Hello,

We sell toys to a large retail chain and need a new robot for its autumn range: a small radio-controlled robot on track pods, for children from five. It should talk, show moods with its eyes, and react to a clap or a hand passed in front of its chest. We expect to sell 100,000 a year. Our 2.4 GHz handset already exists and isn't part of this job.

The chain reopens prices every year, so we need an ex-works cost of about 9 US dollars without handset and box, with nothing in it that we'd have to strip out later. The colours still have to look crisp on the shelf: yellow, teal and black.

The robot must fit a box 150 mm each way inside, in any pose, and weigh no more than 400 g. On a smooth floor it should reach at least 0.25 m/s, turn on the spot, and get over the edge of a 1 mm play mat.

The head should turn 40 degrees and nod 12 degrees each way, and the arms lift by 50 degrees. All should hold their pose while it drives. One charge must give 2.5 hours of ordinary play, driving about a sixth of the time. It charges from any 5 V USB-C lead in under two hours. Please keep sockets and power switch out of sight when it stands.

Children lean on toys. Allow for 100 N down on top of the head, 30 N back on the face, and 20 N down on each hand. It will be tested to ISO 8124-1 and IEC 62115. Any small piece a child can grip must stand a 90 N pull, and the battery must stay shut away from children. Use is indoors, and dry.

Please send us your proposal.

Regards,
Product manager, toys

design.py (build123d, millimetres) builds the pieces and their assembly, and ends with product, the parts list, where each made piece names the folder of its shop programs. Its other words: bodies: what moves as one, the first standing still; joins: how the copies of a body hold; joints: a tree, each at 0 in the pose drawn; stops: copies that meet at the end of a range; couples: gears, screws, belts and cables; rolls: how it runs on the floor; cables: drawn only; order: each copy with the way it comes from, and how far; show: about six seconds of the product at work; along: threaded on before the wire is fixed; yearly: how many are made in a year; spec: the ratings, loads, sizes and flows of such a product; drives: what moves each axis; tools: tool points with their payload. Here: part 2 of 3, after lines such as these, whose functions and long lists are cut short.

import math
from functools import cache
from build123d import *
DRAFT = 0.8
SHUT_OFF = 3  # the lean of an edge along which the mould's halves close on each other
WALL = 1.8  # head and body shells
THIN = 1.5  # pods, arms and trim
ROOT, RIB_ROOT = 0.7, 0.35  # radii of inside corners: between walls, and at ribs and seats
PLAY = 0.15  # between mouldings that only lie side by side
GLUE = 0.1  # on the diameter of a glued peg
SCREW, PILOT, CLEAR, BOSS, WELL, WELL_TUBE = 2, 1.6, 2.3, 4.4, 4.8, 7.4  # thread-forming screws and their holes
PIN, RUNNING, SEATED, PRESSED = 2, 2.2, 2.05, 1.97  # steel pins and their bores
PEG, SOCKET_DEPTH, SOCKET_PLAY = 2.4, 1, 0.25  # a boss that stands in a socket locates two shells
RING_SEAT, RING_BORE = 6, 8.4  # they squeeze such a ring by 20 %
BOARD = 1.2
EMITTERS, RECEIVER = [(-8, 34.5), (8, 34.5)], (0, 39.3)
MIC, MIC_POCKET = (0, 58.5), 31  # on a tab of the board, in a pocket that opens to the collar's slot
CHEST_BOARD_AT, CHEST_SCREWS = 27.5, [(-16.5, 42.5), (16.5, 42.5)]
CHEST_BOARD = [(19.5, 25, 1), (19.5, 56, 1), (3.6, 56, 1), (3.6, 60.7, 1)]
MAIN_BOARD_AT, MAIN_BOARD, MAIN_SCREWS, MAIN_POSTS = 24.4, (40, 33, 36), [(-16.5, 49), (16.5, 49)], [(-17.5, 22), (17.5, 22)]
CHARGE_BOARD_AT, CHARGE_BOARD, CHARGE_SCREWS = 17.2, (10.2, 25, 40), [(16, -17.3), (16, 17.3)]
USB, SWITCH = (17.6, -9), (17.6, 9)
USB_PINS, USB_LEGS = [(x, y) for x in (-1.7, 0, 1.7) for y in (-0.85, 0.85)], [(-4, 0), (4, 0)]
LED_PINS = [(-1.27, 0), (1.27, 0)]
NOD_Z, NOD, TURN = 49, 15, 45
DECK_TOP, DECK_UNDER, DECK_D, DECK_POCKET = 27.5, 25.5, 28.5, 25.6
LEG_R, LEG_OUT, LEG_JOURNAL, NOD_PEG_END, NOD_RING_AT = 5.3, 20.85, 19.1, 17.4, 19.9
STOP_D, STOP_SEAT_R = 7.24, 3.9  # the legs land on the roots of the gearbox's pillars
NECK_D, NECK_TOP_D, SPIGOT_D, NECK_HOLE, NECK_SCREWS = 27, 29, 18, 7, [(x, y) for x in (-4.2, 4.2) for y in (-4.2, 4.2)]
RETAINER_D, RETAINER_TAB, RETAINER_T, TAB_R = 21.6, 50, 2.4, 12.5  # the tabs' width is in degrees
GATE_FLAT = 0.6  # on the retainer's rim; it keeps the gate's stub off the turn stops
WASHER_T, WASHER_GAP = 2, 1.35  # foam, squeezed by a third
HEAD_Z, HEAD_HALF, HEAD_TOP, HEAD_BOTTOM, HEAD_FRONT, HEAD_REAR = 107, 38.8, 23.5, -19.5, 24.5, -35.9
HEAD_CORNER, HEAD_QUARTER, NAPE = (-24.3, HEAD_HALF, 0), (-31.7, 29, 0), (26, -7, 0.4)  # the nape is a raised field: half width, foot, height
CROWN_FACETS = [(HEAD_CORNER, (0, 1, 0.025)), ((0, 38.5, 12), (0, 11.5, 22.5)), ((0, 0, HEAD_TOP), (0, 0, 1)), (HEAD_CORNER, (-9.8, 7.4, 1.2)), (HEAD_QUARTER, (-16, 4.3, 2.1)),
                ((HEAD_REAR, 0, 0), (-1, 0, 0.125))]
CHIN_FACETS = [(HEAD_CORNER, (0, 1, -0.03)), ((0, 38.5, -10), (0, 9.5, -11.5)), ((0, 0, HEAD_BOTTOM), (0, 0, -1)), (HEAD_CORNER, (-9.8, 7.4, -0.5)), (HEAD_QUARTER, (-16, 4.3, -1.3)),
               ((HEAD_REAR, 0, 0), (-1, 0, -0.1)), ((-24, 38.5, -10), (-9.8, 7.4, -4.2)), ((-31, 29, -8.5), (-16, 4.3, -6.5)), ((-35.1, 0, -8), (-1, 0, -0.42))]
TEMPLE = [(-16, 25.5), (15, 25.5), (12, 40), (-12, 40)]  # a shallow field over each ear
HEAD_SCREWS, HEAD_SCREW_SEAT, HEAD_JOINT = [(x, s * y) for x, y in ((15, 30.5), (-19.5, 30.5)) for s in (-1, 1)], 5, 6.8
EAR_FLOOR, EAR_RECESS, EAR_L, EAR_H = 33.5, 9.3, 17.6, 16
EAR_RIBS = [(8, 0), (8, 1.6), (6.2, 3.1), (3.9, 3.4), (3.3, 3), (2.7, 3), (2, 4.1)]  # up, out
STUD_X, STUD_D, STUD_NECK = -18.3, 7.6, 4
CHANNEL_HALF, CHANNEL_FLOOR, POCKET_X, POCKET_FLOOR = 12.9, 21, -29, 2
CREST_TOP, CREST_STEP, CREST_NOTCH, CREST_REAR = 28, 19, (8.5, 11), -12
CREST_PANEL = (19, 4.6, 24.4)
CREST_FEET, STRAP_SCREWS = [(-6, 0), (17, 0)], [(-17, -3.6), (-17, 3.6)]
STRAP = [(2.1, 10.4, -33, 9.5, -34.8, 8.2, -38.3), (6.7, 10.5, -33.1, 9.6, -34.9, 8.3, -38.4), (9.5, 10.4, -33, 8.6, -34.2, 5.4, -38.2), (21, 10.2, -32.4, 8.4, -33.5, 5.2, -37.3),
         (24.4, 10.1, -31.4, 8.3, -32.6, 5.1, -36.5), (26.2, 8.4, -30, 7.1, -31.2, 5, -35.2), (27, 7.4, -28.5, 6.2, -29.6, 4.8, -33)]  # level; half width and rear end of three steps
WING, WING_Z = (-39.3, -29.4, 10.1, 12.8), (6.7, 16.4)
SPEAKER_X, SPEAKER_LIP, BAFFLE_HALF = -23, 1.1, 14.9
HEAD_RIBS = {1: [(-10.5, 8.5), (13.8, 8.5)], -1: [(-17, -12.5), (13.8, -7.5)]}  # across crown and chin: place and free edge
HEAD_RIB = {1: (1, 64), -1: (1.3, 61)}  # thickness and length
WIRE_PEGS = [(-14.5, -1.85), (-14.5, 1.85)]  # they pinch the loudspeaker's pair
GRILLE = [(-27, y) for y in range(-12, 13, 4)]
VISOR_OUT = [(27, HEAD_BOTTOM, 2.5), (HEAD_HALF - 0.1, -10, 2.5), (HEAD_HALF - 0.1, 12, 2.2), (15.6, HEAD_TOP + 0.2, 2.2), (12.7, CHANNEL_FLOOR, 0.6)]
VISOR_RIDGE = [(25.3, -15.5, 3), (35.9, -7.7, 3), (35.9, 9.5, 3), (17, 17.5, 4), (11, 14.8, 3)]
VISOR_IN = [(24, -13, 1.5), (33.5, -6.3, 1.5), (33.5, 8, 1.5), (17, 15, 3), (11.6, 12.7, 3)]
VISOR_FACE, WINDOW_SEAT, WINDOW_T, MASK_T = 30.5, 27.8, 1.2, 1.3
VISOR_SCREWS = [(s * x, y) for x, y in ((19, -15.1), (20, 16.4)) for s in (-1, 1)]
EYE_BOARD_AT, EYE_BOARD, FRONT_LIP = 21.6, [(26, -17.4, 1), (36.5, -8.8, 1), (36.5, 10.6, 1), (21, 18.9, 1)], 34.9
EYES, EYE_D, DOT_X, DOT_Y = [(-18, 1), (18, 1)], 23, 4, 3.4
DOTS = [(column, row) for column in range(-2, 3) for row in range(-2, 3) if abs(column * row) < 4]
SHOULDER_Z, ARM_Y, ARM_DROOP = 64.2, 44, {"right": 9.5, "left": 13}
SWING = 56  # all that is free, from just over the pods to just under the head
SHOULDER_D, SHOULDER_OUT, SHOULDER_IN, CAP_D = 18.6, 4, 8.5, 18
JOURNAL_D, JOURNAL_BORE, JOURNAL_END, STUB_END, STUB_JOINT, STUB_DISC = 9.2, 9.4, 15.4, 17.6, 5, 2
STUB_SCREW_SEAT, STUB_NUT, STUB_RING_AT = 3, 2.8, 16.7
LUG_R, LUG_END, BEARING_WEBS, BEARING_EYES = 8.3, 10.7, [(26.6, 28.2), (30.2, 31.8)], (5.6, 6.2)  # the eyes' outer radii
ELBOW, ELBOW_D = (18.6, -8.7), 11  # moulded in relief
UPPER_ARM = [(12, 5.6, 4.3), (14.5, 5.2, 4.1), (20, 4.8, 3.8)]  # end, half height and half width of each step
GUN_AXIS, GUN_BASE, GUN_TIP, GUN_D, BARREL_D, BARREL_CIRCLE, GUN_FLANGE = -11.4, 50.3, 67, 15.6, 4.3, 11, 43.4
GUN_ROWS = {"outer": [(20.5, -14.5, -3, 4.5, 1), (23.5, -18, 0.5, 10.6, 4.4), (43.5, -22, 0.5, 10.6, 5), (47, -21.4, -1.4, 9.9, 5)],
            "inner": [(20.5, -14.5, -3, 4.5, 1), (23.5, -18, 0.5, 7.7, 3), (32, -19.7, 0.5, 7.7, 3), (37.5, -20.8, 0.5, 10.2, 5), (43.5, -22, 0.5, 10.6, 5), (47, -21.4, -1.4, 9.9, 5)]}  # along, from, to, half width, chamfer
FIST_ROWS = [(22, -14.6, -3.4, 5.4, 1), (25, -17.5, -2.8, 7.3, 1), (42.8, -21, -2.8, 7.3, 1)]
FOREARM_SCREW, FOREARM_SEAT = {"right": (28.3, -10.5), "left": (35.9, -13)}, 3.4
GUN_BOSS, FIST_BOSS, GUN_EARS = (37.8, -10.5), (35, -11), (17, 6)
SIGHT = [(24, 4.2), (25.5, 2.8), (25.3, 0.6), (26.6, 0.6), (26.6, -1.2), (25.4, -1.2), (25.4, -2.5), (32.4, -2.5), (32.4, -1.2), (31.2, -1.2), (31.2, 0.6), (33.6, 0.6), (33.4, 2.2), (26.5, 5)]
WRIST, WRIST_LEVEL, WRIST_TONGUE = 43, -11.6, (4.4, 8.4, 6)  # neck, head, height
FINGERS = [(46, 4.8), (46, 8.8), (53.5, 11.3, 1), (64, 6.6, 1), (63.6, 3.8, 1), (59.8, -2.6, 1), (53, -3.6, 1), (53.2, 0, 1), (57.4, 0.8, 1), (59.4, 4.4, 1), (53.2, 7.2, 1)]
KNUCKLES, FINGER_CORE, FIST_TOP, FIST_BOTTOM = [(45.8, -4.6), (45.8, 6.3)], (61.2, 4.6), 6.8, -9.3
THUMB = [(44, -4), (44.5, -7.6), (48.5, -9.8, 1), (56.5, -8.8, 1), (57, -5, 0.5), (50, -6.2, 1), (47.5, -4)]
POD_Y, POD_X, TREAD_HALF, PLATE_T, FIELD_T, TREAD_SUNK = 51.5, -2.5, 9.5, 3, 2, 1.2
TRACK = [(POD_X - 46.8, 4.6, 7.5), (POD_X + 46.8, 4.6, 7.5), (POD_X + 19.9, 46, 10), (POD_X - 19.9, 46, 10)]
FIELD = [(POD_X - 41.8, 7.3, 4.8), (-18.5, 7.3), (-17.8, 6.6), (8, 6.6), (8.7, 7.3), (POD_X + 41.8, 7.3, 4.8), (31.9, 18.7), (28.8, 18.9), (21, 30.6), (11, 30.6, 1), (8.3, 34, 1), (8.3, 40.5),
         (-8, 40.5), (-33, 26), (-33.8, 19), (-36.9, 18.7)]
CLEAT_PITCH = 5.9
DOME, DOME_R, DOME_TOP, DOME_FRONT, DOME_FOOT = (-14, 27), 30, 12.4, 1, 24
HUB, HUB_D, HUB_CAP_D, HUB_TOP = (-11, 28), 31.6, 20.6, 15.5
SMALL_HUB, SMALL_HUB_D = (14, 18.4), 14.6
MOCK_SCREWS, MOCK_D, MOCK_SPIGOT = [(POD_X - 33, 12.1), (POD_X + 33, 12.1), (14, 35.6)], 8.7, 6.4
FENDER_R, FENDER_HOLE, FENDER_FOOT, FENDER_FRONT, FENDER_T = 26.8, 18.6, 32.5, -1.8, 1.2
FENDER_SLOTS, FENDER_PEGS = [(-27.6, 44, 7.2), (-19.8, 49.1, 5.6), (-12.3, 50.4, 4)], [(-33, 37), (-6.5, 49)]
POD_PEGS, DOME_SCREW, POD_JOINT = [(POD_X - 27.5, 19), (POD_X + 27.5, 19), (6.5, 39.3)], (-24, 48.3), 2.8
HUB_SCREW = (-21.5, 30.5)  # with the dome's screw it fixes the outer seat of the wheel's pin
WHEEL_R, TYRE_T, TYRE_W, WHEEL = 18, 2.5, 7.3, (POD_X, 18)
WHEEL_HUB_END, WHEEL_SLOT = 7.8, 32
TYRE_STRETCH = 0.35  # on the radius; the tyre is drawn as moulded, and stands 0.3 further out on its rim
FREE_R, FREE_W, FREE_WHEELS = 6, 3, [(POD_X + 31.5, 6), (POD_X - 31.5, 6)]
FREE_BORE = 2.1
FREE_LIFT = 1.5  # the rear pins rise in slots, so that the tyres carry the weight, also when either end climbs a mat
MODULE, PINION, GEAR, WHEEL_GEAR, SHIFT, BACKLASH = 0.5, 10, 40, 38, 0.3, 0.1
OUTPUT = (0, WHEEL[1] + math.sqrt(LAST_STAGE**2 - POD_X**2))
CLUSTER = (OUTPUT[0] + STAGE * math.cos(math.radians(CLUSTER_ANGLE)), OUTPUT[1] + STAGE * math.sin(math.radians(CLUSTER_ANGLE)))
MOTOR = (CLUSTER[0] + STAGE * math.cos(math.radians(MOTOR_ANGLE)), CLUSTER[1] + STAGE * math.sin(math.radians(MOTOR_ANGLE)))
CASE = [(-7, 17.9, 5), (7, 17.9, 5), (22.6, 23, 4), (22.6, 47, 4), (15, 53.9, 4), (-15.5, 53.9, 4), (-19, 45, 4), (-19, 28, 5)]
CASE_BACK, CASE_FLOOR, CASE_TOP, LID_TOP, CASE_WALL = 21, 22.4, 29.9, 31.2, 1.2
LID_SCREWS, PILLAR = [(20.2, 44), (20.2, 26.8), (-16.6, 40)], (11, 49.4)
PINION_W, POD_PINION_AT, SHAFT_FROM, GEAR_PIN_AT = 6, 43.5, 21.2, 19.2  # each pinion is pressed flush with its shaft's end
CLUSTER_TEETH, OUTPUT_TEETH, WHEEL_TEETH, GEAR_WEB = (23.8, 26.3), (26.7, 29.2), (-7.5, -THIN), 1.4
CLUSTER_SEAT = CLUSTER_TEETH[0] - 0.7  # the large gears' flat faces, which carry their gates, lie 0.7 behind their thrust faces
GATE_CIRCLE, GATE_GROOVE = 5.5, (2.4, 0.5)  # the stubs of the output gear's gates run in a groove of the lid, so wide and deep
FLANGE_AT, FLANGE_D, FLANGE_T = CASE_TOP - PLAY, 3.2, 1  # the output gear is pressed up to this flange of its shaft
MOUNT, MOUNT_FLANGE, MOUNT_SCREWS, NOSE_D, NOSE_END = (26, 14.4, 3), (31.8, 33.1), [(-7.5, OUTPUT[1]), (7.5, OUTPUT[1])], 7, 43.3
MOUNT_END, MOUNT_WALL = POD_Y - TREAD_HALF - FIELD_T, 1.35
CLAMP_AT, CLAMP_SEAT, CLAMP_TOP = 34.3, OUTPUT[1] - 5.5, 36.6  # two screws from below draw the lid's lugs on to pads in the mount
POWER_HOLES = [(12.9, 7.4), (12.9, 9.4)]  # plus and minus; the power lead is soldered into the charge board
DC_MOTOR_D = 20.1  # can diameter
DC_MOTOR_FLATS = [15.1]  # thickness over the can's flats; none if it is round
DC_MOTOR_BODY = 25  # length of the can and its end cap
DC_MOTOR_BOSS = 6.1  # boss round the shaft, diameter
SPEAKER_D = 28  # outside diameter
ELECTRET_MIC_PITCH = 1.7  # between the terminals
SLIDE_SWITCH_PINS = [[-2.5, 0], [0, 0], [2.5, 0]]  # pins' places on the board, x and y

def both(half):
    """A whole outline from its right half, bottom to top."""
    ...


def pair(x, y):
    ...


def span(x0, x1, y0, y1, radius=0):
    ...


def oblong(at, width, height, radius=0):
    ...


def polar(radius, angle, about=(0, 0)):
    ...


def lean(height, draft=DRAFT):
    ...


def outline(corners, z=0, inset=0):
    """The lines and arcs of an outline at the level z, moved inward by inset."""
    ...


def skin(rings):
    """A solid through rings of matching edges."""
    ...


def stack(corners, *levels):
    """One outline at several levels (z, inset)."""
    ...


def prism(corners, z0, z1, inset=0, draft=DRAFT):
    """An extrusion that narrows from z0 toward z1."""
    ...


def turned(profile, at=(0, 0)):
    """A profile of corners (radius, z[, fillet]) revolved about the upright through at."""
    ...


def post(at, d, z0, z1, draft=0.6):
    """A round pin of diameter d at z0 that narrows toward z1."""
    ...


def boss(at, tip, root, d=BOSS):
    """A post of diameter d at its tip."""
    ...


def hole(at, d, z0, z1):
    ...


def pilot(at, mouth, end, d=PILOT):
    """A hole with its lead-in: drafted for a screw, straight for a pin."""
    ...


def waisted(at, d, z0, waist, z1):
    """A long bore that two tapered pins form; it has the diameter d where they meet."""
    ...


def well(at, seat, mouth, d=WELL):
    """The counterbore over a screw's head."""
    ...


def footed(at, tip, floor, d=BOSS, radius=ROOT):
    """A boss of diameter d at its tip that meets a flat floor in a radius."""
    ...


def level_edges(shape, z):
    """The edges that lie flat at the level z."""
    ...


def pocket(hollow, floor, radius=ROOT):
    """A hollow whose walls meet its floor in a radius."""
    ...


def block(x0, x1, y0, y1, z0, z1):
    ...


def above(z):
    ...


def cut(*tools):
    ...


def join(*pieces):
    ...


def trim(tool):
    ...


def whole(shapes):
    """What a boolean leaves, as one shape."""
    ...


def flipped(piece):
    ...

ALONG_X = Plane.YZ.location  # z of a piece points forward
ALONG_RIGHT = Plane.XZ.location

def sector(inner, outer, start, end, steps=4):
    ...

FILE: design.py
def make_neck_retainer():
    with BuildPart() as retainer:
        with BuildSketch():
            Circle(RETAINER_D / 2)
            for middle in (0, 180):
                Polygon(*sector(RETAINER_D / 2 - 1, TAB_R, middle - RETAINER_TAB / 2, middle + RETAINER_TAB / 2), align=None)
            Rectangle(2 * TAB_R + 1, RETAINER_D - 2 * GATE_FLAT, mode=Mode.INTERSECT)
            Circle(NECK_HOLE / 2, mode=Mode.SUBTRACT)
            with Locations(*NECK_SCREWS):
                Circle(CLEAR / 2, mode=Mode.SUBTRACT)
        extrude(amount=-RETAINER_T)
    return retainer.part


NECK_SEAT = NOD_Z + DECK_TOP - HEAD_Z
NECK_END = NOD_Z + DECK_UNDER - WASHER_GAP - HEAD_Z


def faceted(side, depth):
    """The crown (1) or chin (-1) of the head, depth under its facets; it runs on past the seam and the front."""
    solid = block(-60, 30, -60, 60, *sorted((-side * 3, side * 40)))
    for (x, y, z), (a, b, c) in CROWN_FACETS if side > 0 else CHIN_FACETS:
        for hand in {1, -1} if b else {1}:
            normal = Vector(a, hand * b, c).normalized()
            solid = solid.split(Plane(Vector(x, hand * y, z) - normal * depth, z_dir=normal), keep=Keep.BOTTOM)
    return solid


def ear_recess(side, hand, grow=0):
    corners = [(x, hand * y) for x, y in ((-EAR_RECESS, EAR_FLOOR), (EAR_RECESS, EAR_FLOOR), (EAR_RECESS + 2.6, 40), (-EAR_RECESS - 2.6, 40))]
    return prism(corners, -side * 2, side * 26, -grow, -DRAFT)


def ear_land(side):
    """Beside the ear insert, the recess's floor leans out toward the seam"""
    return prism(span(-15, 15, -EAR_FLOOR - 0.3, EAR_FLOOR + 0.3), 0, side * 26, draft=SHUT_OFF)


def crest_channel(grow=0):
    return [prism(span(-45, 35, -CHANNEL_HALF, CHANNEL_HALF), CHANNEL_FLOOR - grow, 26, -grow, -2), prism(span(-45, POCKET_X, -CHANNEL_HALF, CHANNEL_HALF), POCKET_FLOOR - grow, 26, -grow - 0.1, -2)]


def speaker_seat():
    return Location((SPEAKER_X, 0, 0), (0, 90, 0)) * turned([(0, -3), (12, -3), (12, -0.05), (SPEAKER_D / 2 + 0.1, 0), (SPEAKER_D / 2 + 0.1, SPEAKER_LIP + 0.05), (12.2, SPEAKER_LIP + 0.15), (11.6, 5), (0, 5)])


@cache
def head_room(side):
    chamber = span(-45, SPEAKER_X - 0.1, -BAFFLE_HALF, BAFFLE_HALF, 1.4)  # the baffle turns back to the rear wall, so that the cone's front opens only to the grille
    baffle = whole(prism(chamber, -side * 0.5, side * 24, draft=-0.6) - prism(chamber, -side, side * 25, 1, 0.6))
    lips = prism(span(HEAD_FRONT - 1.45, 32, -42, 42), -side, side * 24, draft=-0.6)  # they hold the eye board
    with BuildPart() as room:
        add(faceted(side, WALL))
        fillet(room.edges().filter_by(lambda edge: edge.center().X < HEAD_FRONT and side * edge.center().Z > -2), WALL / 2)
        cut(baffle)
        fillet(room.edges(Select.NEW), RIB_ROOT)
        join(whole(baffle & speaker_seat()))
        if side > 0:
            cut(*crest_channel(WALL))
        for x, edge in HEAD_RIBS[side]:
            cut(prism(oblong((x, 0), *HEAD_RIB[side]), edge, side * 24, draft=-0.6))
            fillet(room.edges(Select.NEW), RIB_ROOT)
        for hand in (-1, 1):
            cut(ear_recess(side, hand, WALL))
            cut(*[prism(oblong((x, hand * (EAR_FLOOR - 5.1)), 1.1, 3.4), side * 2, side * 24, draft=-0.6) for x in (-6, 6)])  # behind the ear insert
            cut(whole(prism(span(SPEAKER_X - 1, SPEAKER_X + 3.5, hand * 7, hand * 8.1), side * 8, side * 24, draft=-0.6) - speaker_seat()))
        cut(whole(lips - prism(span(15, 40, -FRONT_LIP, FRONT_LIP), -side, side * 25, draft=SHUT_OFF)))
    return room.part


def ear_windows(side):
    return [prism(span(-EAR_L / 2, EAR_L / 2, hand * (EAR_FLOOR - 2.6), hand * (EAR_FLOOR + 0.3)), -side, side * (EAR_H / 2 + PLAY), -0.25) for hand in (-1, 1)]


def stud_holes():
    return [Location((STUD_X, hand * HEAD_HALF, 0), (90, 0, 0)) * hole((0, 0), STUD_NECK + 0.2, -3, 3) for hand in (-1, 1)]


def behind_visor(side):
    return prism(span(-60, HEAD_FRONT, -60, 60), 0, side * 30, draft=0.6)


def head_shell(side):
    rounded, (half, foot, proud) = faceted(side, 1.6).offset_3d([], 1.6), NAPE
    with BuildPart() as shell:
        add(rounded)
        add(whole(rounded.translate((-proud, 0, 0)) & prism(span(-45, -27, -half, half), 0, 19 if side > 0 else foot, draft=2 if side > 0 else 12)))
        trim(behind_visor(side))
        cut(head_room(side), *[whole(ear_recess(side, hand) - ear_land(side)) for hand in (-1, 1)], *ear_windows(side), *stud_holes())
    return shell.part


def make_upper_head():
    with BuildPart() as shell:
        add(head_shell(1))
        channel, recess = crest_channel()
        cut(pocket(channel, CHANNEL_FLOOR, RIB_ROOT), recess.fillet(RIB_ROOT, recess.edges()))
        cut(whole(channel & block(CREST_STEP - 0.5, 40, -20, 20, 0, 30)))  # square where the crest's front fills it
        cut(*[whole(prism([(x, hand * y) for x, y in TEMPLE], 25, 11) - faceted(1, 0.35)) for hand in (-1, 1)])
        for at in HEAD_SCREWS:
            add(whole(boss(at, HEAD_JOINT, 24) & faceted(1, 1)))
            cut(pilot(at, HEAD_JOINT, HEAD_JOINT + 7))
        cut(*[hole(at, CLEAR, 17, 24) for at in STRAP_SCREWS])
    return shell.part


def make_lower_head():
    with BuildPart() as shell:
        add(head_shell(-1))
        add(turned([(0, NECK_END), (SPIGOT_D / 2 - 0.4, NECK_END), (SPIGOT_D / 2 - 0.04, NECK_END + 0.4), (SPIGOT_D / 2, NECK_SEAT, RIB_ROOT), (NECK_D / 2, NECK_SEAT, 0.5), (NECK_TOP_D / 2, HEAD_BOTTOM + 0.5), (0, HEAD_BOTTOM + 0.5)]))
        fillet(level_edges(shell.part, HEAD_BOTTOM).filter_by(lambda edge: edge.is_closed), ROOT)
        cut(turned([(0, NECK_END + THIN), (SPIGOT_D / 2 - 1.7, NECK_END + THIN, ROOT), (SPIGOT_D / 2 - 1.6, NECK_SEAT + WALL), (NECK_D / 2 - WALL, NECK_SEAT + WALL, 0.8), (NECK_TOP_D / 2 - WALL, HEAD_BOTTOM + 2.5), (0, HEAD_BOTTOM + 2.5)]))
        join(*[boss(at, NECK_END + 6.5, NECK_END + 0.5) for at in NECK_SCREWS], *[boss(at, HEAD_BOTTOM + 8, HEAD_BOTTOM + 1, 2.2) for at in WIRE_PEGS])
        cut(hole((0, 0), NECK_HOLE, NECK_END - 1, NECK_SEAT), *[pilot(at, NECK_END, NECK_END + 7) for at in NECK_SCREWS])
        for at in HEAD_SCREWS:  # each tube ends in a socket for the boss above
            add(whole(boss(at, HEAD_JOINT + SOCKET_DEPTH, -20, WELL_TUBE - 0.6) & (faceted(-1, 1) + above(1))))
            cut(well(at, HEAD_JOINT, HEAD_JOINT + 2, BOSS + SOCKET_PLAY), hole(at, CLEAR, 4, 8), well(at, HEAD_SCREW_SEAT, -24, WELL - 0.4))
        cut(*[prism(oblong(at, 4, 1.8, 0.8), HEAD_BOTTOM - 1, HEAD_BOTTOM + 2.6, draft=0) for at in GRILLE])
    return shell.part


def make_ear_insert():
    with BuildPart() as insert:
        add(Rot(0, 90, 0) * prism([(-out, up) for up, out in both([(EAR_H / 2, -2), *EAR_RIBS[1:]])], -10, 10, draft=0))
        trim(prism(oblong((0, 0), EAR_L, EAR_H), -2, 5))
        add(prism(oblong((0, 0), EAR_L + 2.4, EAR_H + 2.4), -3.1, -2))
        cut(pocket(prism(oblong((0, 0), EAR_L - 3, EAR_H - 3, 1), -4, 1.4), 1.4))
    return insert.part


def make_ear_stud():
    with BuildPart() as stud:
        with BuildSketch():
            Polygon((0, -3.2), (3, -3.1), (3, -2), (STUD_NECK / 2, -1.95), (STUD_NECK / 2, 0), (STUD_D / 2, 0.05), (STUD_D / 2, 1.2), (STUD_D / 2 - 0.5, 1.6), (0, 1.7), align=None)
        revolve(axis=Axis.Y)
    return stud.part


def crest_panel(reach=HEAD_FRONT + 1):
    width, height, level = CREST_PANEL
    return ALONG_X * prism(oblong((0, level), width, height, 0.8), HEAD_FRONT - 0.65, reach, draft=-1)


def make_crest():
    def bar(half, top, x0, x1):
        profile = ALONG_X * prism(both([(half, CHANNEL_FLOOR), (half - 0.1, top - 2.8, 1), (half - 2.7, top, 1)]), x0, x1, draft=0)
        return whole(profile & prism(span(x0, x1, -20, 20), CHANNEL_FLOOR, 30))

    with BuildPart() as crest:
        add(bar(CHANNEL_HALF - PLAY, CREST_TOP, CREST_STEP, HEAD_FRONT - 0.2))
        add(bar(CHANNEL_HALF - 2.4, CREST_TOP - 1.2, CREST_NOTCH[0] - 1, CREST_NOTCH[1] + 1))
        join(*[bar(CHANNEL_HALF - 0.9, CREST_TOP - 1, *ends) for ends in ((CREST_REAR, CREST_NOTCH[0]), (CREST_NOTCH[1], CREST_STEP + 1))])
        cut(stack(span(CREST_REAR + THIN, HEAD_FRONT - 2.2, -9, 9), (20, 0), (23.9, 0.1), (CREST_TOP - 2.6, 1.4)), crest_panel())
        join(*[boss(at, CHANNEL_FLOOR, CREST_TOP - 2) for at in CREST_FEET])  # cemented to the channel's floor, they prop the crest
        cut(*[post(at, 2, CHANNEL_FLOOR, CREST_TOP - 2.2) for at in CREST_FEET])
    return crest.part


def strap_step():
    """What the head's own back takes from under the strap."""
    return prism(span(POCKET_X + 0.5, 0, -15, 15), CHANNEL_FLOOR, 0, draft=-SHUT_OFF)


def make_rear_strap():
    rings = []
    for z, *steps in STRAP:
        half = [(CREST_REAR - PLAY - lean(z - POCKET_FLOOR, 0.6), steps[0]), *zip(steps[1::2], steps[::2])]
        rings.append(outline([*half, *[(x, -y) for x, y in reversed(half)]], z))
    with BuildPart() as strap:
        add(skin(rings))
        for hand in (-1, 1):
            add(stack(span(*WING[:2], hand * WING[2], hand * WING[3], 0.8), (WING_Z[0], 0), (WING_Z[1] - 0.5, 0.12), (WING_Z[1], 0.5)))
        cut(strap_step(), prism(span(-31.2, CREST_REAR - 1.7, -8.8, 8.8), 1, 24), prism(span(-31, CREST_REAR - 1.9, -6.3, 6.3), 22, 25.5))
        cut(prism(span(-35.6, -28, -3.7, 3.7), 1, 24.4), prism(span(-36.6, -28, -6.5, 6.5), 1, 6.5), prism(span(-33.2, -28, -7.3, 7.3), 1, 23, draft=3.5))
        join(*[boss(at, CHANNEL_FLOOR, 26) for at in STRAP_SCREWS])
        cut(*[pilot(at, CHANNEL_FLOOR, 25.8) for at in STRAP_SCREWS])
    return strap.part


def make_visor_frame():
    out, ridge, inner, back = both(VISOR_OUT), both(VISOR_RIDGE), both(VISOR_IN), HEAD_FRONT + 0.05
    with BuildPart() as frame:
        add(skin([outline(out, back), outline(out, 27, 0.05), outline(out, 27.9, 0.6), outline(ridge, VISOR_FACE)]))
        cut(skin([outline(out, back - 1, 1.55), outline(out, 25.8, 1.6), outline(inner, WINDOW_SEAT, -1.4)]))
        cut(skin([outline(inner, 27), outline(inner, WINDOW_SEAT + 1), outline(ridge, VISOR_FACE, 0.7), outline(ridge, VISOR_FACE + 1, 0.7)]))
        join(*[boss(at, EYE_BOARD_AT + BOARD, WINDOW_SEAT + 0.3, 4) for at in VISOR_SCREWS])
        cut(*[pilot(at, EYE_BOARD_AT + BOARD, WINDOW_SEAT + 0.4) for at in VISOR_SCREWS])
    return frame.part


def face_plate(back, front):
    """The outline that window and mask share; its notches sit round the visor's bosses."""
    return whole(prism(both(VISOR_IN), back, front, -1.1) - [hole(at, 4.4, 20, 30) for at in VISOR_SCREWS])


def make_window():
    with BuildPart() as window:
        add(face_plate(WINDOW_SEAT - WINDOW_T, WINDOW_SEAT))
    return window.part


def make_eye_mask():
    front, foot = WINDOW_SEAT - WINDOW_T, EYE_BOARD_AT + BOARD
    with BuildPart() as mask:
        add(face_plate(front - MASK_T, front))
        for at in EYES:  # each cup stands on the board and has a cell for every lamp
            add(turned([(0, foot), (EYE_D / 2 - 0.2, foot), (EYE_D / 2 + 1.2, front - 1), (0, front - 1)], at))
            cut(turned([(0, foot + 1.1), (EYE_D / 2 - 1.2, foot + 1.1), (EYE_D / 2 - 0.9, front - 0.6), (EYE_D / 2 - 0.1, front - 0.5), (EYE_D / 2, front + 0.1), (0, front + 0.1)], at))
        with BuildSketch(Plane.XY.offset(foot)):
            with Locations(*EYES), Locations(*[(column * DOT_X, row * DOT_Y) for column, row in DOTS]):
                Rectangle(2.9, 2)
        extrude(amount=1.2, mode=Mode.SUBTRACT)
    return mask.part


# Arms

def forearm(rows, wall):
    """Half of a forearm through chamfered sections; with a wall, its hollow."""
    rings = []
    for k, (along, low, high, half, corner) in enumerate(rows):
        way = 1 if k < 2 else -1 if k == len(rows) - 1 else 0
        foot, knee, top, step = -0.5 * bool(wall), half - corner - 0.4 * wall, half - wall, corner + 0.4 * wall
        ring = [(low + wall, foot), (low + wall + 0.12, knee), (low + step + 0.12, top), (high - step - 0.12, top), (high - wall - 0.12, knee), (high - wall, foot)]
        rings.append(Wire.make_polygon([(along + way * (wall + lean(z - foot)), y, z) for y, z in ring]).edges())
    return skin(rings)


def arm_form(hand, half, wall=0):
    """Shoulder drum, upper arm, elbow and forearm from the seam upward; with a wall, their hollow."""
    foot, drum = -0.5 * bool(wall), (SHOULDER_OUT if half == "outer" else SHOULDER_IN) - wall
    slope = Rot(0, 0, math.degrees(math.atan2(ELBOW[1], ELBOW[0])))
    with BuildPart() as form:
        add(turned([(0, foot), (SHOULDER_D / 2 - wall, foot), (SHOULDER_D / 2 - wall - lean(drum), drum, 0.8), (0, drum)]))
        add(turned([(0, foot), (ELBOW_D / 2 - wall, foot), (ELBOW_D / 2 - wall - 0.1, 4.9 - wall, 0.6), (0, 4.9 - wall)], ELBOW))
        add(forearm(GUN_ROWS[half] if hand == "right" else FIST_ROWS, wall))
        if wall:
            add(slope * pocket(prism(span(4, 25, -2.6, 2.6), foot, 1.8), 1.8))
        else:
            join(*[slope * stack(span(5, end, -high, high), (0, 0), (wide - 0.9, 0.06), (wide - 0.3, 0.6)) for end, high, wide in UPPER_ARM])
    return form.part

def domed_disc(at, d, foot, face):
    return turned([(0, foot), (d / 2, foot), (d / 2 - 0.1, face + 0.4, 0.3), (d * 0.36, face + 0.4), (d * 0.18, face + 1.1, 5), (0, face + 1.1)], at)


def on_gun_axis(profile):
    return whole(Location((0, GUN_AXIS, 0), (0, 90, 0)) * turned(profile) & above(0))


def arm_openings(hand):
    """Seats of cannon and sight, or of the fist."""
    if hand == "right":
        return [on_gun_axis([(0, GUN_FLANGE - 0.2), (GUN_D / 2 + 0.1, GUN_FLANGE - 0.05), (GUN_D / 2 + 0.1, 52), (0, 52)]), prism(span(SIGHT[3][0] - 0.1, SIGHT[9][0] + 0.1, -1.5, 1), 0, 2.1)]
    return [prism(oblong((WRIST - 1, WRIST_LEVEL), 4, WRIST_TONGUE[2] + 0.2), 0, WRIST_TONGUE[0] / 2 + 0.1)]


def under_guard():
    return prism(span(WRIST - 0.65, WRIST + 5.3, -22.3, -11.7), 0, 5.9, draft=SHUT_OFF)


def arm_half(hand, half):
    screw = FOREARM_SCREW[hand]
    with BuildPart() as arm:
        add(arm_form(hand, half))
        add(domed_disc(ELBOW, 8, 4, 4.9))
        if hand == "right":
            add(on_gun_axis([(0, 46), (9.5, 46), (9.4, 48.6), (8.95, 48.8), (8.9, GUN_BASE - 0.05), (0, GUN_BASE + 0.1)]))
            add(prism([(33.9, -0.6), (45, -1.6), (42, 2.6), (34.7, 2.1)], 0, 5.3, draft=4))
            add(domed_disc(GUN_BOSS, 9, 7, 10.6 if half == "outer" else 10))
            if half == "outer":
                join(*[prism(oblong((x, -9.5), 0.8, 4.4), 10, 10.95) for x in (27.5, 29, 30.5)])
        elif half == "outer":
            add(turned([(0, 6.5), (4, 6.5), (3.8, 7.8), (0, 7.8)], FIST_BOSS))
        else:
            add(prism(span(WRIST - 1.2, WRIST + 4, -20.9, -12.5, 1), 5.9, 7.25))  # guard under the thumb
            cut(under_guard())
        cut(arm_form(hand, half, THIN))
        if hand == "right":
            add(whole(prism(span(GUN_FLANGE - 1.4, 46.2, -23, 1), 0, 12, draft=-0.6) & arm_form(hand, half, 0.7)))  # bulkhead behind the cannon
            fillet(arm.edges().filter_by(lambda edge: abs(edge.center().X - GUN_FLANGE + 1.45) < 0.15 and edge.center().Z > 0.1), ROOT)
            cut(prism(oblong((GUN_FLANGE + 0.8, GUN_AXIS), 1.8, GUN_EARS[0] + 1), 0, GUN_EARS[1] / 2 + 0.1))  # with room for the stub of the cannon's gate
        cut(*arm_openings(hand))
        if half == "outer":  # its two bosses stand in sockets of the inner half
            join(boss((0, 0), 0, SHOULDER_OUT - 1, 9), boss((0, 0), -STUB_JOINT, 0.5), whole(boss(screw, 0.1, 12) & arm_form(hand, half)), boss(screw, -SOCKET_DEPTH, 0.5))
            cut(well((0, 0), THIN, 9, MOCK_SPIGOT + GLUE))
            add(boss((0, 0), STUB_SCREW_SEAT, 1, 4.1))
            cut(hole((0, 0), CLEAR, -STUB_JOINT, SHOULDER_OUT), pilot(screw, -SOCKET_DEPTH, 5.8))
        else:  # one long screw from under the cap runs through both halves and the stub into the retainer
            first, last, tube = ARM_DROOP[hand] - 90, ARM_DROOP[hand] + 90 - SWING, WELL_TUBE / 2 - 0.3
            add(footed((0, 0), STUB_JOINT - SOCKET_DEPTH, SHOULDER_IN - THIN, 2 * tube))
            add(turned([(0, SHOULDER_IN - 1), (JOURNAL_D / 2 + 1, SHOULDER_IN - 1), (JOURNAL_D / 2 + 1, SHOULDER_IN), (JOURNAL_D / 2 - 0.01, SHOULDER_IN, RIB_ROOT), (JOURNAL_D / 2 - 0.09, JOURNAL_END),
                        (RING_SEAT / 2, JOURNAL_END, RIB_ROOT), (RING_SEAT / 2, STUB_END - 0.3), (RING_SEAT / 2 - 0.3, STUB_END), (0, STUB_END)]))
            add(prism(sector(tube, LUG_R, first, last, 8), SHOULDER_IN - 0.5, LUG_END, draft=0))  # the stop lug
            add(whole(boss(screw, 0, 12, WELL_TUBE - 0.6) & arm_form(hand, half)))
            fillet(arm.edges(Select.NEW).filter_by_position(Axis.Z, 1, 6.3), RIB_ROOT)
            cut(prism(sector(JOURNAL_D / 2 + 0.4, LUG_R - 1.4, first + 31, last - 31), LUG_END + 0.1, SHOULDER_IN - 0.2))
            cut(well((0, 0), STUB_JOINT, 3, BOSS + SOCKET_PLAY), waisted((0, 0), CLEAR, 4, 11, STUB_END + 1))
            cut(well(screw, SOCKET_DEPTH, -1, BOSS + SOCKET_PLAY), hole(screw, CLEAR, 0, 5), well(screw, FOREARM_SEAT, 12, WELL - 0.4))
    return arm.part


def make_right_arm_outer():
    return arm_half("right", "outer")


def make_right_arm_inner():
    return flipped(arm_half("right", "inner"))


def make_left_arm_outer():
    return flipped(arm_half("left", "outer"))


def make_left_arm_inner():
    return arm_half("left", "inner")


def spigot(foot, top):
    """The hollow stem that caps, hubs and mock screws share."""
    return turned([(2.2, foot), (MOCK_SPIGOT / 2 - 0.3, foot), (MOCK_SPIGOT / 2, foot + 0.3), (MOCK_SPIGOT / 2, top), (2.15, top)])


def make_shoulder_cap():
    r = CAP_D / 2
    with BuildPart() as cap:
        add(turned([(r - 1.3, 0), (r, 0), (r - 0.05, 2.9, 0.7), (7.2, 2.9), (6.9, 2.3), (6.2, 2.3), (6, 2.7), (4.2, 2.7), (4, 2.2), (3.2, 2.2), (3, 2.9), (2.2, 2.9), (2, 2.5), (0, 2.5), (0, 1), (r - 1.35, 1)]))
        add(spigot(-2.2, 1.2))
    return cap.part


def make_shoulder_retainer():
    with BuildPart() as retainer:
        with BuildSketch():
            Circle(5.5)
        extrude(amount=STUB_DISC)
        add(prism(oblong((0, 0), BOSS, BOSS, 0.8), 0, -STUB_NUT))  # held by its flats while the screw goes in
        cut(pilot((0, 0), STUB_DISC, -STUB_NUT - 0.1))
    return retainer.part


def make_cannon():
    length, base = GUN_TIP - GUN_FLANGE, GUN_BASE + 4.2 - GUN_FLANGE
    with BuildPart() as cannon:
        add(turned([(0, 0), (GUN_D / 2, 0), (GUN_D / 2 - 0.12, base, 0.6), (0, base)]))
        add(prism(oblong((0, 0), *GUN_EARS), 0, 1.6))
        cut(post((0, 0), GUN_D - 2.8, -1, base - THIN))
        for k in range(6):
            at = polar(BARREL_CIRCLE / 2, 60 * k)
            add(turned([(0, base - 1), (BARREL_D / 2, base - 1), (BARREL_D / 2 - 0.1, length - 3), (BARREL_D / 2 - 0.3, length - 2.8), (BARREL_D / 2 - 0.33, length), (0, length)], at))
            cut(post(at, 1.9, length, length - 10, 0.5))
    return cannon.part


def make_sight():
    with BuildPart() as sight:
        with BuildSketch():
            Polygon(*SIGHT, align=None)
        extrude(amount=2, both=True)
        fillet(sight.edges().filter_by(Plane.XY).filter_by_position(Axis.Y, 1, 6), 0.6)
    return sight.part


def make_fist():
    def about_middle(corners, up, down, inset=0, edge=0.5):
        return stack(corners, (down, inset + 0.1 + edge), (down + edge, inset + 0.1), (0, inset), (up - edge, inset + 0.1), (up, inset + 0.1 + edge))

    neck, head, height = WRIST_TONGUE
    with BuildPart() as fist:
        add(about_middle(span(WRIST - 0.1, WRIST + 4, -5.7, 7.5), FIST_TOP + 0.4, FIST_BOTTOM + 0.1))
        add(about_middle(FINGERS, FIST_TOP, FIST_BOTTOM, 0.1, 0.6))
        add(about_middle(FINGERS, 1.2, -3.8, -0.3, 0.3))  # steps part the fingers, as grooves would be undercuts
        add(stack(THUMB, (0, 0), (5.3, 0.07), (5.8, 0.5)))
        add(about_middle(span(WRIST - 2, WRIST + 1, -neck / 2, neck / 2), height / 2, -height / 2, 0, 0.2))
        add(about_middle(span(WRIST - 3.4, WRIST - 1.85, -head / 2, head / 2), height / 2, -height / 2, 0, 0.2))
        for at in KNUCKLES:
            add(turned([(0, 0), (2.8, 0), (2.7, FIST_TOP + 1.7, 0.5), (1.7, FIST_TOP + 1.7), (1.5, FIST_TOP + 1.3), (0, FIST_TOP + 1.3)], at))
            cut(post(at, 1.8, FIST_TOP + 2, 1.5))
        cut(post(FINGER_CORE, 2.2, FIST_BOTTOM, FIST_TOP - 2), prism(oblong((WRIST + 2, 0.8), 1.7, 5, 0.8), FIST_BOTTOM, 3, draft=0.6))  # cored from below
    return fist.part


# Track pods; the right one is drawn, the left one is its mirror image

DOME_SECTOR = span(-60, DOME_FRONT, DOME_FOOT, 70)


def dome(depth):
    top = DOME_TOP - depth
    return turned([(0, -1), (DOME_R - depth, -1), (DOME_R - 0.2 - depth, 5.3 - 0.36 * depth, 12 - depth), (22.3 - 0.48 * depth, top, 10.5 - depth), (0, top)], DOME)


def dome_room():
    """The hollow of a dome, rounded where it meets the two end walls."""
    room = (dome(THIN) & prism(DOME_SECTOR, -0.5, 14, THIN)).solid()
    return room.fillet(ROOT, [edge for end in room.faces().filter_by(GeomType.PLANE) if abs(end.normal_at().Z) < 0.5 for edge in end.edges() if edge.center().Z > -0.4])


def cleats():
    """Where the ribs of the mock track stand: all round, but for the underside and the dome."""
    band = Wire(outline(TRACK, 0, TREAD_SUNK + 0.25))
    count = round(band.length / CLEAT_PITCH)
    return [(p.X, p.Y) for p in (band.position_at(k / count) for k in range(count)) if p.Y > 7.5 and (p.X > DOME_FRONT + 1.5 or p.Y < DOME_FOOT - 1.5)]


def lift(at):
    """How far a free wheel's pin can rise."""
    return FREE_LIFT if at[0] < POD_X else 0


def pin_slot(at):
    slot = oblong((at[0], at[1] + FREE_LIFT / 2), RUNNING, PIN + FREE_LIFT, PIN / 2)
    return stack(slot, (-10, -lean(10, 0.6)), (0, 0), (10, -lean(10, 0.6)))


def free_wheel_pocket(at):
    x, y, r = at[0], at[1] + lift(at), FREE_R + 0.4
    arch = prism([(x - r - 0.6, -14), (x + r + 0.6, -14), (x + r, y + r, r - 0.1), (x - r, y + r, r - 0.1)], -3, 3, draft=0)
    return whole(arch & ALONG_RIGHT * prism(oblong((x, 0), 20, FREE_W + 0.3), -y - r, 15, draft=-0.6))


def wheel_notch():
    return prism(oblong((POD_X, 4), WHEEL_SLOT, 9), -2.1, TREAD_HALF + 0.5, PLAY, -SHUT_OFF)


def dome_clearance():
    """The band's two ends lean away from the dome, for the shut-off"""
    return prism(DOME_SECTOR, 0, 14, -PLAY, -SHUT_OFF)


def under_hub():
    return prism(TRACK, TREAD_HALF - 1.3, -1, TREAD_SUNK + THIN + PLAY, -SHUT_OFF)


def peg_holes():
    return [hole(at, PEG + GLUE, 6, 14) for at in FENDER_PEGS]


@cache
def make_right_tread():
    floor = THIN - TREAD_HALF
    with BuildPart() as tread:
        add(prism(TRACK, TREAD_HALF, -TREAD_HALF, TREAD_SUNK, 0.6))
        add([post(at, 1.5, TREAD_HALF, -TREAD_HALF) for at in cleats()])
        join(*[post(at, BOSS + 0.3, TREAD_HALF, -TREAD_HALF) for at in FREE_WHEELS])
        add(whole((flipped(dome(0)) & prism(DOME_SECTOR, 0, -14)) - prism(TRACK, -TREAD_HALF, -14, -PLAY, -DRAFT)))
        cut(dome_clearance(), pocket(prism(TRACK, TREAD_HALF + 0.5, floor, TREAD_SUNK + THIN, 0.6), floor))
        cut(whole(flipped(dome_room()) - prism(TRACK, floor, -14, -PLAY - THIN, -DRAFT)))
        add(whole(boss(DOME_SCREW, 0, -14, WELL_TUBE - 0.4) & flipped(dome(0.7))))
        join(*[prism(span(x - 2.2, x + 2.2, 6.6, y + 2.3 + lift((x, y))), floor - 0.5, TREAD_HALF, draft=0.6) for x, y in FREE_WHEELS])
        join(*[footed(at, -3.5, floor) for at in MOUNT_SCREWS], footed(WHEEL, -6.7, floor), footed(HUB_SCREW, 0, floor, WELL_TUBE - 0.4))
        for at in (DOME_SCREW, HUB_SCREW):
            cut(well(at, -THIN, -14, WELL - 0.3), hole(at, CLEAR, -2, 1))
        cut(wheel_notch(), pilot(OUTPUT, -TREAD_HALF, -7, NOSE_D), pilot(WHEEL, -6.7, -10, SEATED))
        cut(*[hole(at, WELL_TUBE + 0.4, -10, floor + ROOT) for at in POD_PEGS], *[pilot(at, -TREAD_HALF, -3) for at in MOUNT_SCREWS])
        for at in FREE_WHEELS:
            cut(free_wheel_pocket(at), pin_slot(at) if lift(at) else waisted(at, SEATED, -10, 0, 10))
    return tread.part


@cache
def make_right_dome():
    r, flange = HUB_D / 2, TREAD_HALF - 1.3
    with BuildPart() as cover:
        add(whole(dome(0) & prism(DOME_SECTOR, 0, 14)))
        add(turned([(0, flange), (r + 1.5, flange), (r + 1.5, TREAD_HALF - 0.1), (r, TREAD_HALF - 0.1, RIB_ROOT), (r - 0.06, 13.2, 0.7), (HUB_CAP_D / 2 + 0.2, 14.1), (HUB_CAP_D / 2, HUB_TOP, 0.6), (0, HUB_TOP)], HUB))
        cut(dome_room(), under_hub())
        cut(turned([(0, 8), (r - THIN, 8), (r - THIN - 0.06, 11.8, ROOT), (HUB_CAP_D / 2 - 1.2, 12.7), (HUB_CAP_D / 2 - 1.4, HUB_TOP - THIN, ROOT), (0, HUB_TOP - THIN)], HUB))
        join(whole(boss(DOME_SCREW, 0, 13) & dome(0.7)), boss(HUB_SCREW, 0, 13.2), boss(WHEEL, WHEEL_HUB_END + 0.3, 12.5))
        cut(pilot(DOME_SCREW, 0, 7.5), pilot(HUB_SCREW, 0, 10.5), pilot(WHEEL, WHEEL_HUB_END + 0.3, 10.7, SEATED), *peg_holes())
    return cover.part


def plate(side):
    return stack(TRACK, (side * TREAD_HALF, 0), (side * (TREAD_HALF + 1.6), 0.03), (side * (TREAD_HALF + PLATE_T - 0.5), 0.5), (side * (TREAD_HALF + PLATE_T), 1.4))


@cache
def make_right_outer_plate():
    field, top = TREAD_HALF + FIELD_T, TREAD_HALF + PLATE_T + 0.2
    with BuildPart() as cover:
        add(plate(1))
        cut(prism(FIELD, field, top, draft=-6), prism(DOME_SECTOR, 9, top, -PLAY, 0), hole(HUB, HUB_D + 2 * PLAY, 9, top))
        cut(hole(MOCK_SCREWS[2], MOCK_D + 0.4, field, top), *[hole(at, MOCK_SPIGOT + GLUE, 9, top) for at in (*MOCK_SCREWS, SMALL_HUB)])
        for at in POD_PEGS:  # cored against sink marks
            add(boss(at, POD_JOINT, TREAD_HALF + 0.5))
            cut(post(at, 2, POD_JOINT, TREAD_HALF + 0.7))
    return cover.part


@cache
def make_right_inner_plate():
    with BuildPart() as cover:
        add(plate(-1))
        cut(prism(TRACK, -TREAD_HALF - FIELD_T, -13, 3, -6))
        for at in POD_PEGS:  # each tube passes through the tread's floor and ends in a socket for the outer plate's peg
            add(boss(at, POD_JOINT + SOCKET_DEPTH, -TREAD_HALF - 0.5, WELL_TUBE - 0.2))
            cut(well(at, POD_JOINT, POD_JOINT + 2, BOSS + SOCKET_PLAY), well(at, POD_JOINT - THIN, -13, WELL - 0.3))
        cut(hole(OUTPUT, NOSE_D + 0.2, -13, -9), hole(HUB_SCREW, WELL, -13, -9), *[hole(at, CLEAR, -13, -9) for at in MOUNT_SCREWS])
    return cover.part


@cache
def make_right_fender():
    with BuildPart() as fender:
        with BuildSketch() as plan:
            with Locations(DOME):
                Circle(FENDER_R)
            with Locations((HUB[0], HUB[1] + 0.5)):
                Circle(FENDER_HOLE, mode=Mode.SUBTRACT)
            Polygon(*[corner[:2] for corner in span(-60, FENDER_FRONT, FENDER_FOOT, 70)], align=None, mode=Mode.INTERSECT)
            fillet(plan.vertices(), 1.5)
            for x, y, length in FENDER_SLOTS:
                with Locations((x, y)):
                    SlotOverall(length, 2.3, rotation=90, mode=Mode.SUBTRACT)
        extrude(amount=16)
        trim(dome(-FENDER_T + 0.05))
        cut(dome(-0.05))
        join(*[whole((hole(at, PEG, 0, 16) & dome(-0.6)) - dome(1.9)) for at in FENDER_PEGS])
    return fender.part


def make_left_tread():
    return flipped(make_right_tread())


def make_left_dome():
    return flipped(make_right_dome())


def make_left_outer_plate():
    return flipped(make_right_outer_plate())


def make_left_inner_plate():
    return flipped(make_right_inner_plate())


def make_left_fender():
    return flipped(make_right_fender())


def make_small_hub():
    r = SMALL_HUB_D / 2
    with BuildPart() as hub:
        add(turned([(0, 0), (r, 0), (r - 0.1, 1.7, 0.8), (5.7, 1.7), (5.4, 1.1), (4.7, 1.1), (4.4, 1.9), (0, 2)]))
        add(spigot(-1.9, 0.5))
        with PolarLocations(2.6, 3, 100), Locations((0, 0, 2)):
            Cylinder(0.7, 1.2, mode=Mode.SUBTRACT)
    return hub.part


def make_mock_screw():
    with BuildPart() as head:
        add(turned([(0, 0), (MOCK_D / 2, 0), (MOCK_D / 2 - 0.05, 1.8, 0.5), (0, 1.8)]))
        add(spigot(-1.9, 0.5))
        with Locations((0, 0, 1.8)):
            Box(4.6, 1, 1.2, mode=Mode.SUBTRACT)
    return head.part


def make_free_wheel():
    with BuildPart() as wheel:
        add(turned([(FREE_BORE / 2, -FREE_W / 2), (FREE_R, -FREE_W / 2, 1), (FREE_R, FREE_W / 2, 1), (FREE_BORE / 2, FREE_W / 2)]))
        cut(*[turned([(2.2, side * FREE_W / 2), (4.6, side * FREE_W / 2), (4.4, side * 0.6), (2.4, side * 0.6)]) for side in (-1, 1)])
    return wheel.part


# Drive

def teeth(count, shift, z0, z1):
    """An involute spur gear, 20 degrees, with a tooth on +x."""
    pitch, angle = MODULE * count / 2, math.radians(20)
    base, root, tip = pitch * math.cos(angle), pitch + MODULE * (shift - 1.25), pitch + MODULE * (shift + (0.9 if shift > 0 else 1))
    thick = (MODULE * (math.pi / 2 + 2 * shift * math.tan(angle)) - BACKLASH / 2) / (2 * pitch) + math.tan(angle) - angle

    def point(radius, tooth, side):
        roll = math.acos(min(base / radius, 1))
        return Vector(*polar(radius, 360 * tooth / count + side * math.degrees(thick - math.tan(roll) + roll)), z0)

    edges, start = [], max(base, root)
    for k in range(count):
        edges += [Edge.make_three_point_arc(*[point(r, k, side) for r in (start, (start + tip) / 2, tip)]) for side in (-1, 1)]
        edges += [Edge.make_line(point(tip, k, -1), point(tip, k, 1)), Edge.make_line(point(root, k, 1), point(root, k + 1, -1))]
        edges += [Edge.make_line(point(root, k, side), point(base, k, side)) for side in (-1, 1) if root < base]
    return Solid.extrude(Face(Wire(edges)), (0, 0, z1 - z0))


def make_pinion():
    with BuildPart() as pinion:
        add(teeth(PINION, SHIFT, 0, PINION_W))
        cut(pilot((0, 0), 0, PINION_W + 1, PRESSED))
    return pinion.part


def make_cluster_gear():
    web = CLUSTER_TEETH[0] + GEAR_WEB
    with BuildPart() as gear:
        join(teeth(GEAR, -SHIFT, *CLUSTER_TEETH), hole((0, 0), 4.2, CLUSTER_SEAT + PLAY, web))
        cut(post((0, 0), 16, CASE_TOP, web, 2))
        add(teeth(PINION, SHIFT, web, CASE_TOP - 0.2))
        cut(hole((0, 0), RUNNING - 0.05, 22, 31))
    return gear.part


def make_output_gear():
    web = OUTPUT_TEETH[1] - GEAR_WEB
    with BuildPart() as gear:
        add(teeth(GEAR, -SHIFT, *OUTPUT_TEETH))
        cut(post((0, 0), 16, CASE_FLOOR, web, 2))
        join(boss((0, 0), CASE_FLOOR + PLAY, web, 3.5), hole((0, 0), 6, web, FLANGE_AT))
        cut(pilot((0, 0), FLANGE_AT, 22, PRESSED))
    return gear.part


def steel_pin(length):
    with BuildPart() as pin:
        Cylinder(PIN / 2, length, align=(Align.CENTER, Align.CENTER, Align.MIN))
        chamfer(pin.edges().filter_by(GeomType.CIRCLE), 0.2)
    return pin.part


def shaft_profile():
    r, length, flange = PIN / 2, POD_PINION_AT + PINION_W - SHAFT_FROM, FLANGE_AT - SHAFT_FROM
    return [(0, 0), (r - 0.2, 0), (r, 0.2), (r, flange), (FLANGE_D / 2, flange), (FLANGE_D / 2, flange + FLANGE_T), (r, flange + FLANGE_T), (r, length - 0.2), (r - 0.2, length), (0, length)]


def make_output_shaft():
    """Knurled under the output gear and under the pinion."""
    with BuildPart() as shaft:
        add(turned(shaft_profile()))
    return shaft.part


def tyre_keys(grow):
    return [Rot(0, 0, 60 * k) * prism(oblong((WHEEL_R - TYRE_T, 0), 1.6 + grow, 1.6 + grow), 0, TYRE_W) for k in range(6)]


def make_drive_wheel():
    rim = WHEEL_R - TYRE_T
    with BuildPart() as wheel:
        join(teeth(WHEEL_GEAR, -SHIFT, *WHEEL_TEETH), post((0, 0), 2 * rim + 1.8, -THIN, 0, 2), post((0, 0), 2 * rim + 0.14, 0, TYRE_W, DRAFT), *tyre_keys(0))
        cut(pocket(post((0, 0), 2 * (rim - THIN), TYRE_W + 1, 0), 0), pocket(post((0, 0), 14.2, WHEEL_TEETH[0] - 0.5, -THIN), -THIN))
        join(footed((0, 0), WHEEL_HUB_END, 0, 4.6), footed((0, 0), -6.5, -THIN, 4.6))
        cut(waisted((0, 0), RUNNING - 0.05, -7, 0, WHEEL_HUB_END + 1))
    return wheel.part


def make_tyre():
    bore = WHEEL_R - TYRE_T - TYRE_STRETCH
    with BuildPart() as tyre:
        add(turned([(bore + lean(TYRE_W, 0.6), 0), (WHEEL_R, 0, 1), (WHEEL_R, TYRE_W, 1), (bore, TYRE_W)]))
        cut(*tyre_keys(0.1))
    return tyre.part


def motor_outline(grow, z0, z1, draft=0):
    """The can's section, its flats across x."""
    return whole(post((0, 0), DC_MOTOR_D + 2 * grow, z0, z1, draft) & prism(oblong((0, 0), DC_MOTOR_FLATS[0] + 2 * grow, 30), z0, z1, draft=draft))


OTHER_MOTOR, OTHER_PILLAR = (-MOTOR[0], MOTOR[1]), (-PILLAR[0], PILLAR[1])


def make_gearbox_case():
    """Holds its own motor by the can and the other one by its rear bearing."""
    with BuildPart() as case:
        add(prism(CASE, CASE_BACK, CASE_TOP, -0.1, 0.6))
        cut(prism(CASE, CASE_TOP + 0.5, CASE_FLOOR, CASE_WALL, 0.6))
        join(*[boss(at, CASE_TOP, CASE_FLOOR - 0.5) for at in LID_SCREWS], boss(CLUSTER, CLUSTER_SEAT, CASE_FLOOR - 0.5, 4.2))
        fillet(case.edges().filter_by(GeomType.BSPLINE).filter_by(lambda edge: edge.bounding_box().size.Z > 5), ROOT + 0.2)  # where the bosses meet the wall
        fillet(level_edges(case.part, CASE_FLOOR).filter_by(lambda edge: not edge.is_closed), ROOT)
        add(Pos(*MOTOR) * whole(motor_outline(1.25, CASE_BACK, 14, 0.6) - motor_outline(0.05, CASE_BACK, 13, -0.6)))
        join(post(PILLAR, STOP_D, CASE_BACK, NOD_PEG_END - 0.6), boss(OTHER_PILLAR, 0, CASE_BACK, WELL_TUBE - 0.6), boss(CLUSTER, GEAR_PIN_AT - 1, CASE_BACK, 4.2))
        add(turned([(0, NOD_PEG_END), (RING_SEAT / 2 - 0.4, NOD_PEG_END), (RING_SEAT / 2, NOD_PEG_END + 0.4), (RING_SEAT / 2, CASE_BACK), (0, CASE_BACK)], (0, NOD_Z)))
        seat, back = case.faces().filter_by(Plane.XY).filter_by_position(Axis.Z, CASE_BACK - 0.01, CASE_BACK + 0.01).sort_by(SortBy.AREA)[-2:]
        fillet([*seat.edges(), *[edge for root in back.inner_wires() for edge in root.edges()]], RIB_ROOT)  # small, to clear the can, the nod ring and the drum's legs
        join(footed(OTHER_MOTOR, DC_MOTOR_BODY - CASE_BACK + 0.05, CASE_BACK, 9), footed(PILLAR, 0, NOD_PEG_END - 0.6))
        cut(pocket(post(OTHER_MOTOR, DC_MOTOR_BOSS + 0.4, 3, CASE_BACK), CASE_BACK), hole(MOTOR, DC_MOTOR_BOSS + 0.1, 20, 23), hole(OUTPUT, RUNNING, 20, 23), pilot(CLUSTER, CLUSTER_SEAT, GEAR_PIN_AT, SEATED))
        cut(well(OTHER_PILLAR, THIN, CASE_FLOOR + 0.5, WELL - 0.4), well(PILLAR, 9, CASE_FLOOR + 0.5, 2.2), well(PILLAR, NOD_PEG_END + 0.8, CASE_FLOOR + 0.5, WELL - 0.4), well((0, NOD_Z), NOD_PEG_END + 1.3, CASE_FLOOR + 0.5, 3))
        cut(hole(OTHER_PILLAR, CLEAR, -1, 2), pilot(PILLAR, 0, 7.5), *[pilot(at, CASE_TOP, 23) for at in LID_SCREWS])
    return case.part


def mount_outline(grow):
    return oblong(OUTPUT, *[size + 2 * grow for size in MOUNT[:2]], MOUNT[2] + grow)


def from_below(x):
    """The axis of a clamp screw, its z pointing up from the seat of the head."""
    return Location((x, CLAMP_SEAT, CLAMP_AT), (-90, 0, 0))


def clamp_pilots():
    return [from_below(x) * turned([(0, -30), (PILOT / 2 + 0.3, -30), (PILOT / 2 + 0.3, MOUNT_WALL), (PILOT / 2, MOUNT_WALL + 0.3), (PILOT / 2 - 0.05, 6.8), (0, 6.8)]) for x, _ in MOUNT_SCREWS]


def clamp_wells():
    """For each head a notch through the mount's flange, and the screw's hole."""
    notch = span(-BOSS / 2, BOSS / 2, -BOSS / 2, 4, 0.8)
    return [from_below(x) * whole(prism(notch, 0, -20, draft=-0.6) + hole((0, 0), CLEAR, -1, MOUNT_WALL + 0.5)) for x, _ in MOUNT_SCREWS]


def make_gearbox_lid():
    """Its nose carries the output shaft, and sits in the same wall of the tread as the drive wheel's pin."""
    pad, r, half, deep = CLAMP_SEAT + MOUNT_WALL, NOSE_D / 2 - 0.025, GATE_GROOVE[0] / 2, GATE_GROOVE[1]
    with BuildPart() as lid:
        join(prism(CASE, CASE_TOP, MOUNT_FLANGE[0]), boss(CLUSTER, GEAR_PIN_AT + 13.1, LID_TOP, 4.2))
        join(*[prism(span(x - BOSS / 2, x + BOSS / 2, pad, y + 2.6), MOUNT_FLANGE[0], CLAMP_TOP) for x, y in MOUNT_SCREWS])
        add(prism(oblong(OUTPUT, 2 * MOUNT_SCREWS[1][0], CASE_WALL), LID_TOP, CLAMP_TOP - 0.5))
        add(turned([(0, LID_TOP), (r + 0.1, LID_TOP), (r, NOSE_END - 2), (r, NOSE_END - 0.3), (r - 0.3, NOSE_END), (0, NOSE_END)], OUTPUT))
        cut(turned([(GATE_CIRCLE + side * (half - 0.3 * up), CASE_TOP + deep * up) for side, up in ((-1, 0), (1, 0), (1, 1), (-1, 1))], OUTPUT))
        cut(post(OUTPUT, 4.2, CASE_TOP, NOSE_END - 2.5), hole(OUTPUT, PIN + 0.15, 40, 46), post(MOTOR, 7, CASE_TOP, CASE_TOP + 0.7), *clamp_pilots())
        cut(*[well(at, LID_TOP, 33, WELL_TUBE) for at in LID_SCREWS], *[hole(at, CLEAR, 29, 32) for at in LID_SCREWS], pilot(CLUSTER, CASE_TOP, GEAR_PIN_AT + 12.1, SEATED))
    return lid.part


def make_pod_mount():
    floor, pad = MOUNT_END - THIN, CLAMP_SEAT + MOUNT_WALL
    with BuildPart() as mount:
        join(prism(mount_outline(1.6), *MOUNT_FLANGE), prism(mount_outline(0), MOUNT_FLANGE[0], MOUNT_END))
        pads = [prism(span(side * 4.1, side * MOUNT[0], 0, pad), MOUNT_FLANGE[0], MOUNT_END, draft=-DRAFT) for side in (-1, 1)]
        cut(whole(prism(mount_outline(-MOUNT_WALL), MOUNT_FLANGE[0], floor) - pads), *clamp_wells())
        cut(pilot(OUTPUT, floor, 41, NOSE_D + 0.2), *[hole(at, CLEAR, 38, 41) for at in MOUNT_SCREWS])
    return mount.part


# Circuit boards, bare

BOARDS = {  # outline, screw holes, holes for the leads of parts that are pieces of their own
    "main": (oblong((0, MAIN_BOARD[2]), *MAIN_BOARD[:2], 1), MAIN_SCREWS, []),
    "eye": (both(EYE_BOARD), VISOR_SCREWS, []),
    "chest": (both(CHEST_BOARD), CHEST_SCREWS, [(x + a, y + b, 0.9) for x, y in (*EMITTERS, RECEIVER) for a, b in LED_PINS] + [(*at, 0.7) for at in pair(ELECTRET_MIC_PITCH / 2, MIC[1])]),
    "charge": (span(*CHARGE_BOARD[:2], -CHARGE_BOARD[2] / 2 - 0.3, CHARGE_BOARD[2] / 2 + 0.3, 1), CHARGE_SCREWS,
               [(USB[0] + b, USB[1] + a, 0.7) for a, b in USB_PINS + USB_LEGS] + [(SWITCH[0] + b, SWITCH[1] + a, 0.9) for a, b in SLIDE_SWITCH_PINS] + [(*at, 0.8) for at in POWER_HOLES]),
}


def bare_board(name):
    corners, screws, leads = BOARDS[name]
    with BuildPart() as board:
        add(prism(corners, 0, BOARD, draft=0))
        cut(*[hole(at, SCREW + 0.2, 0, BOARD) for at in screws], *[hole((x, y), d, 0, BOARD) for x, y, d in leads])
    return board.part


def make_main_board():
    return bare_board("main")


def make_eye_board():
    return bare_board("eye")


def make_chest_board():
    return bare_board("chest")


def make_charge_board():
    return bare_board("charge")
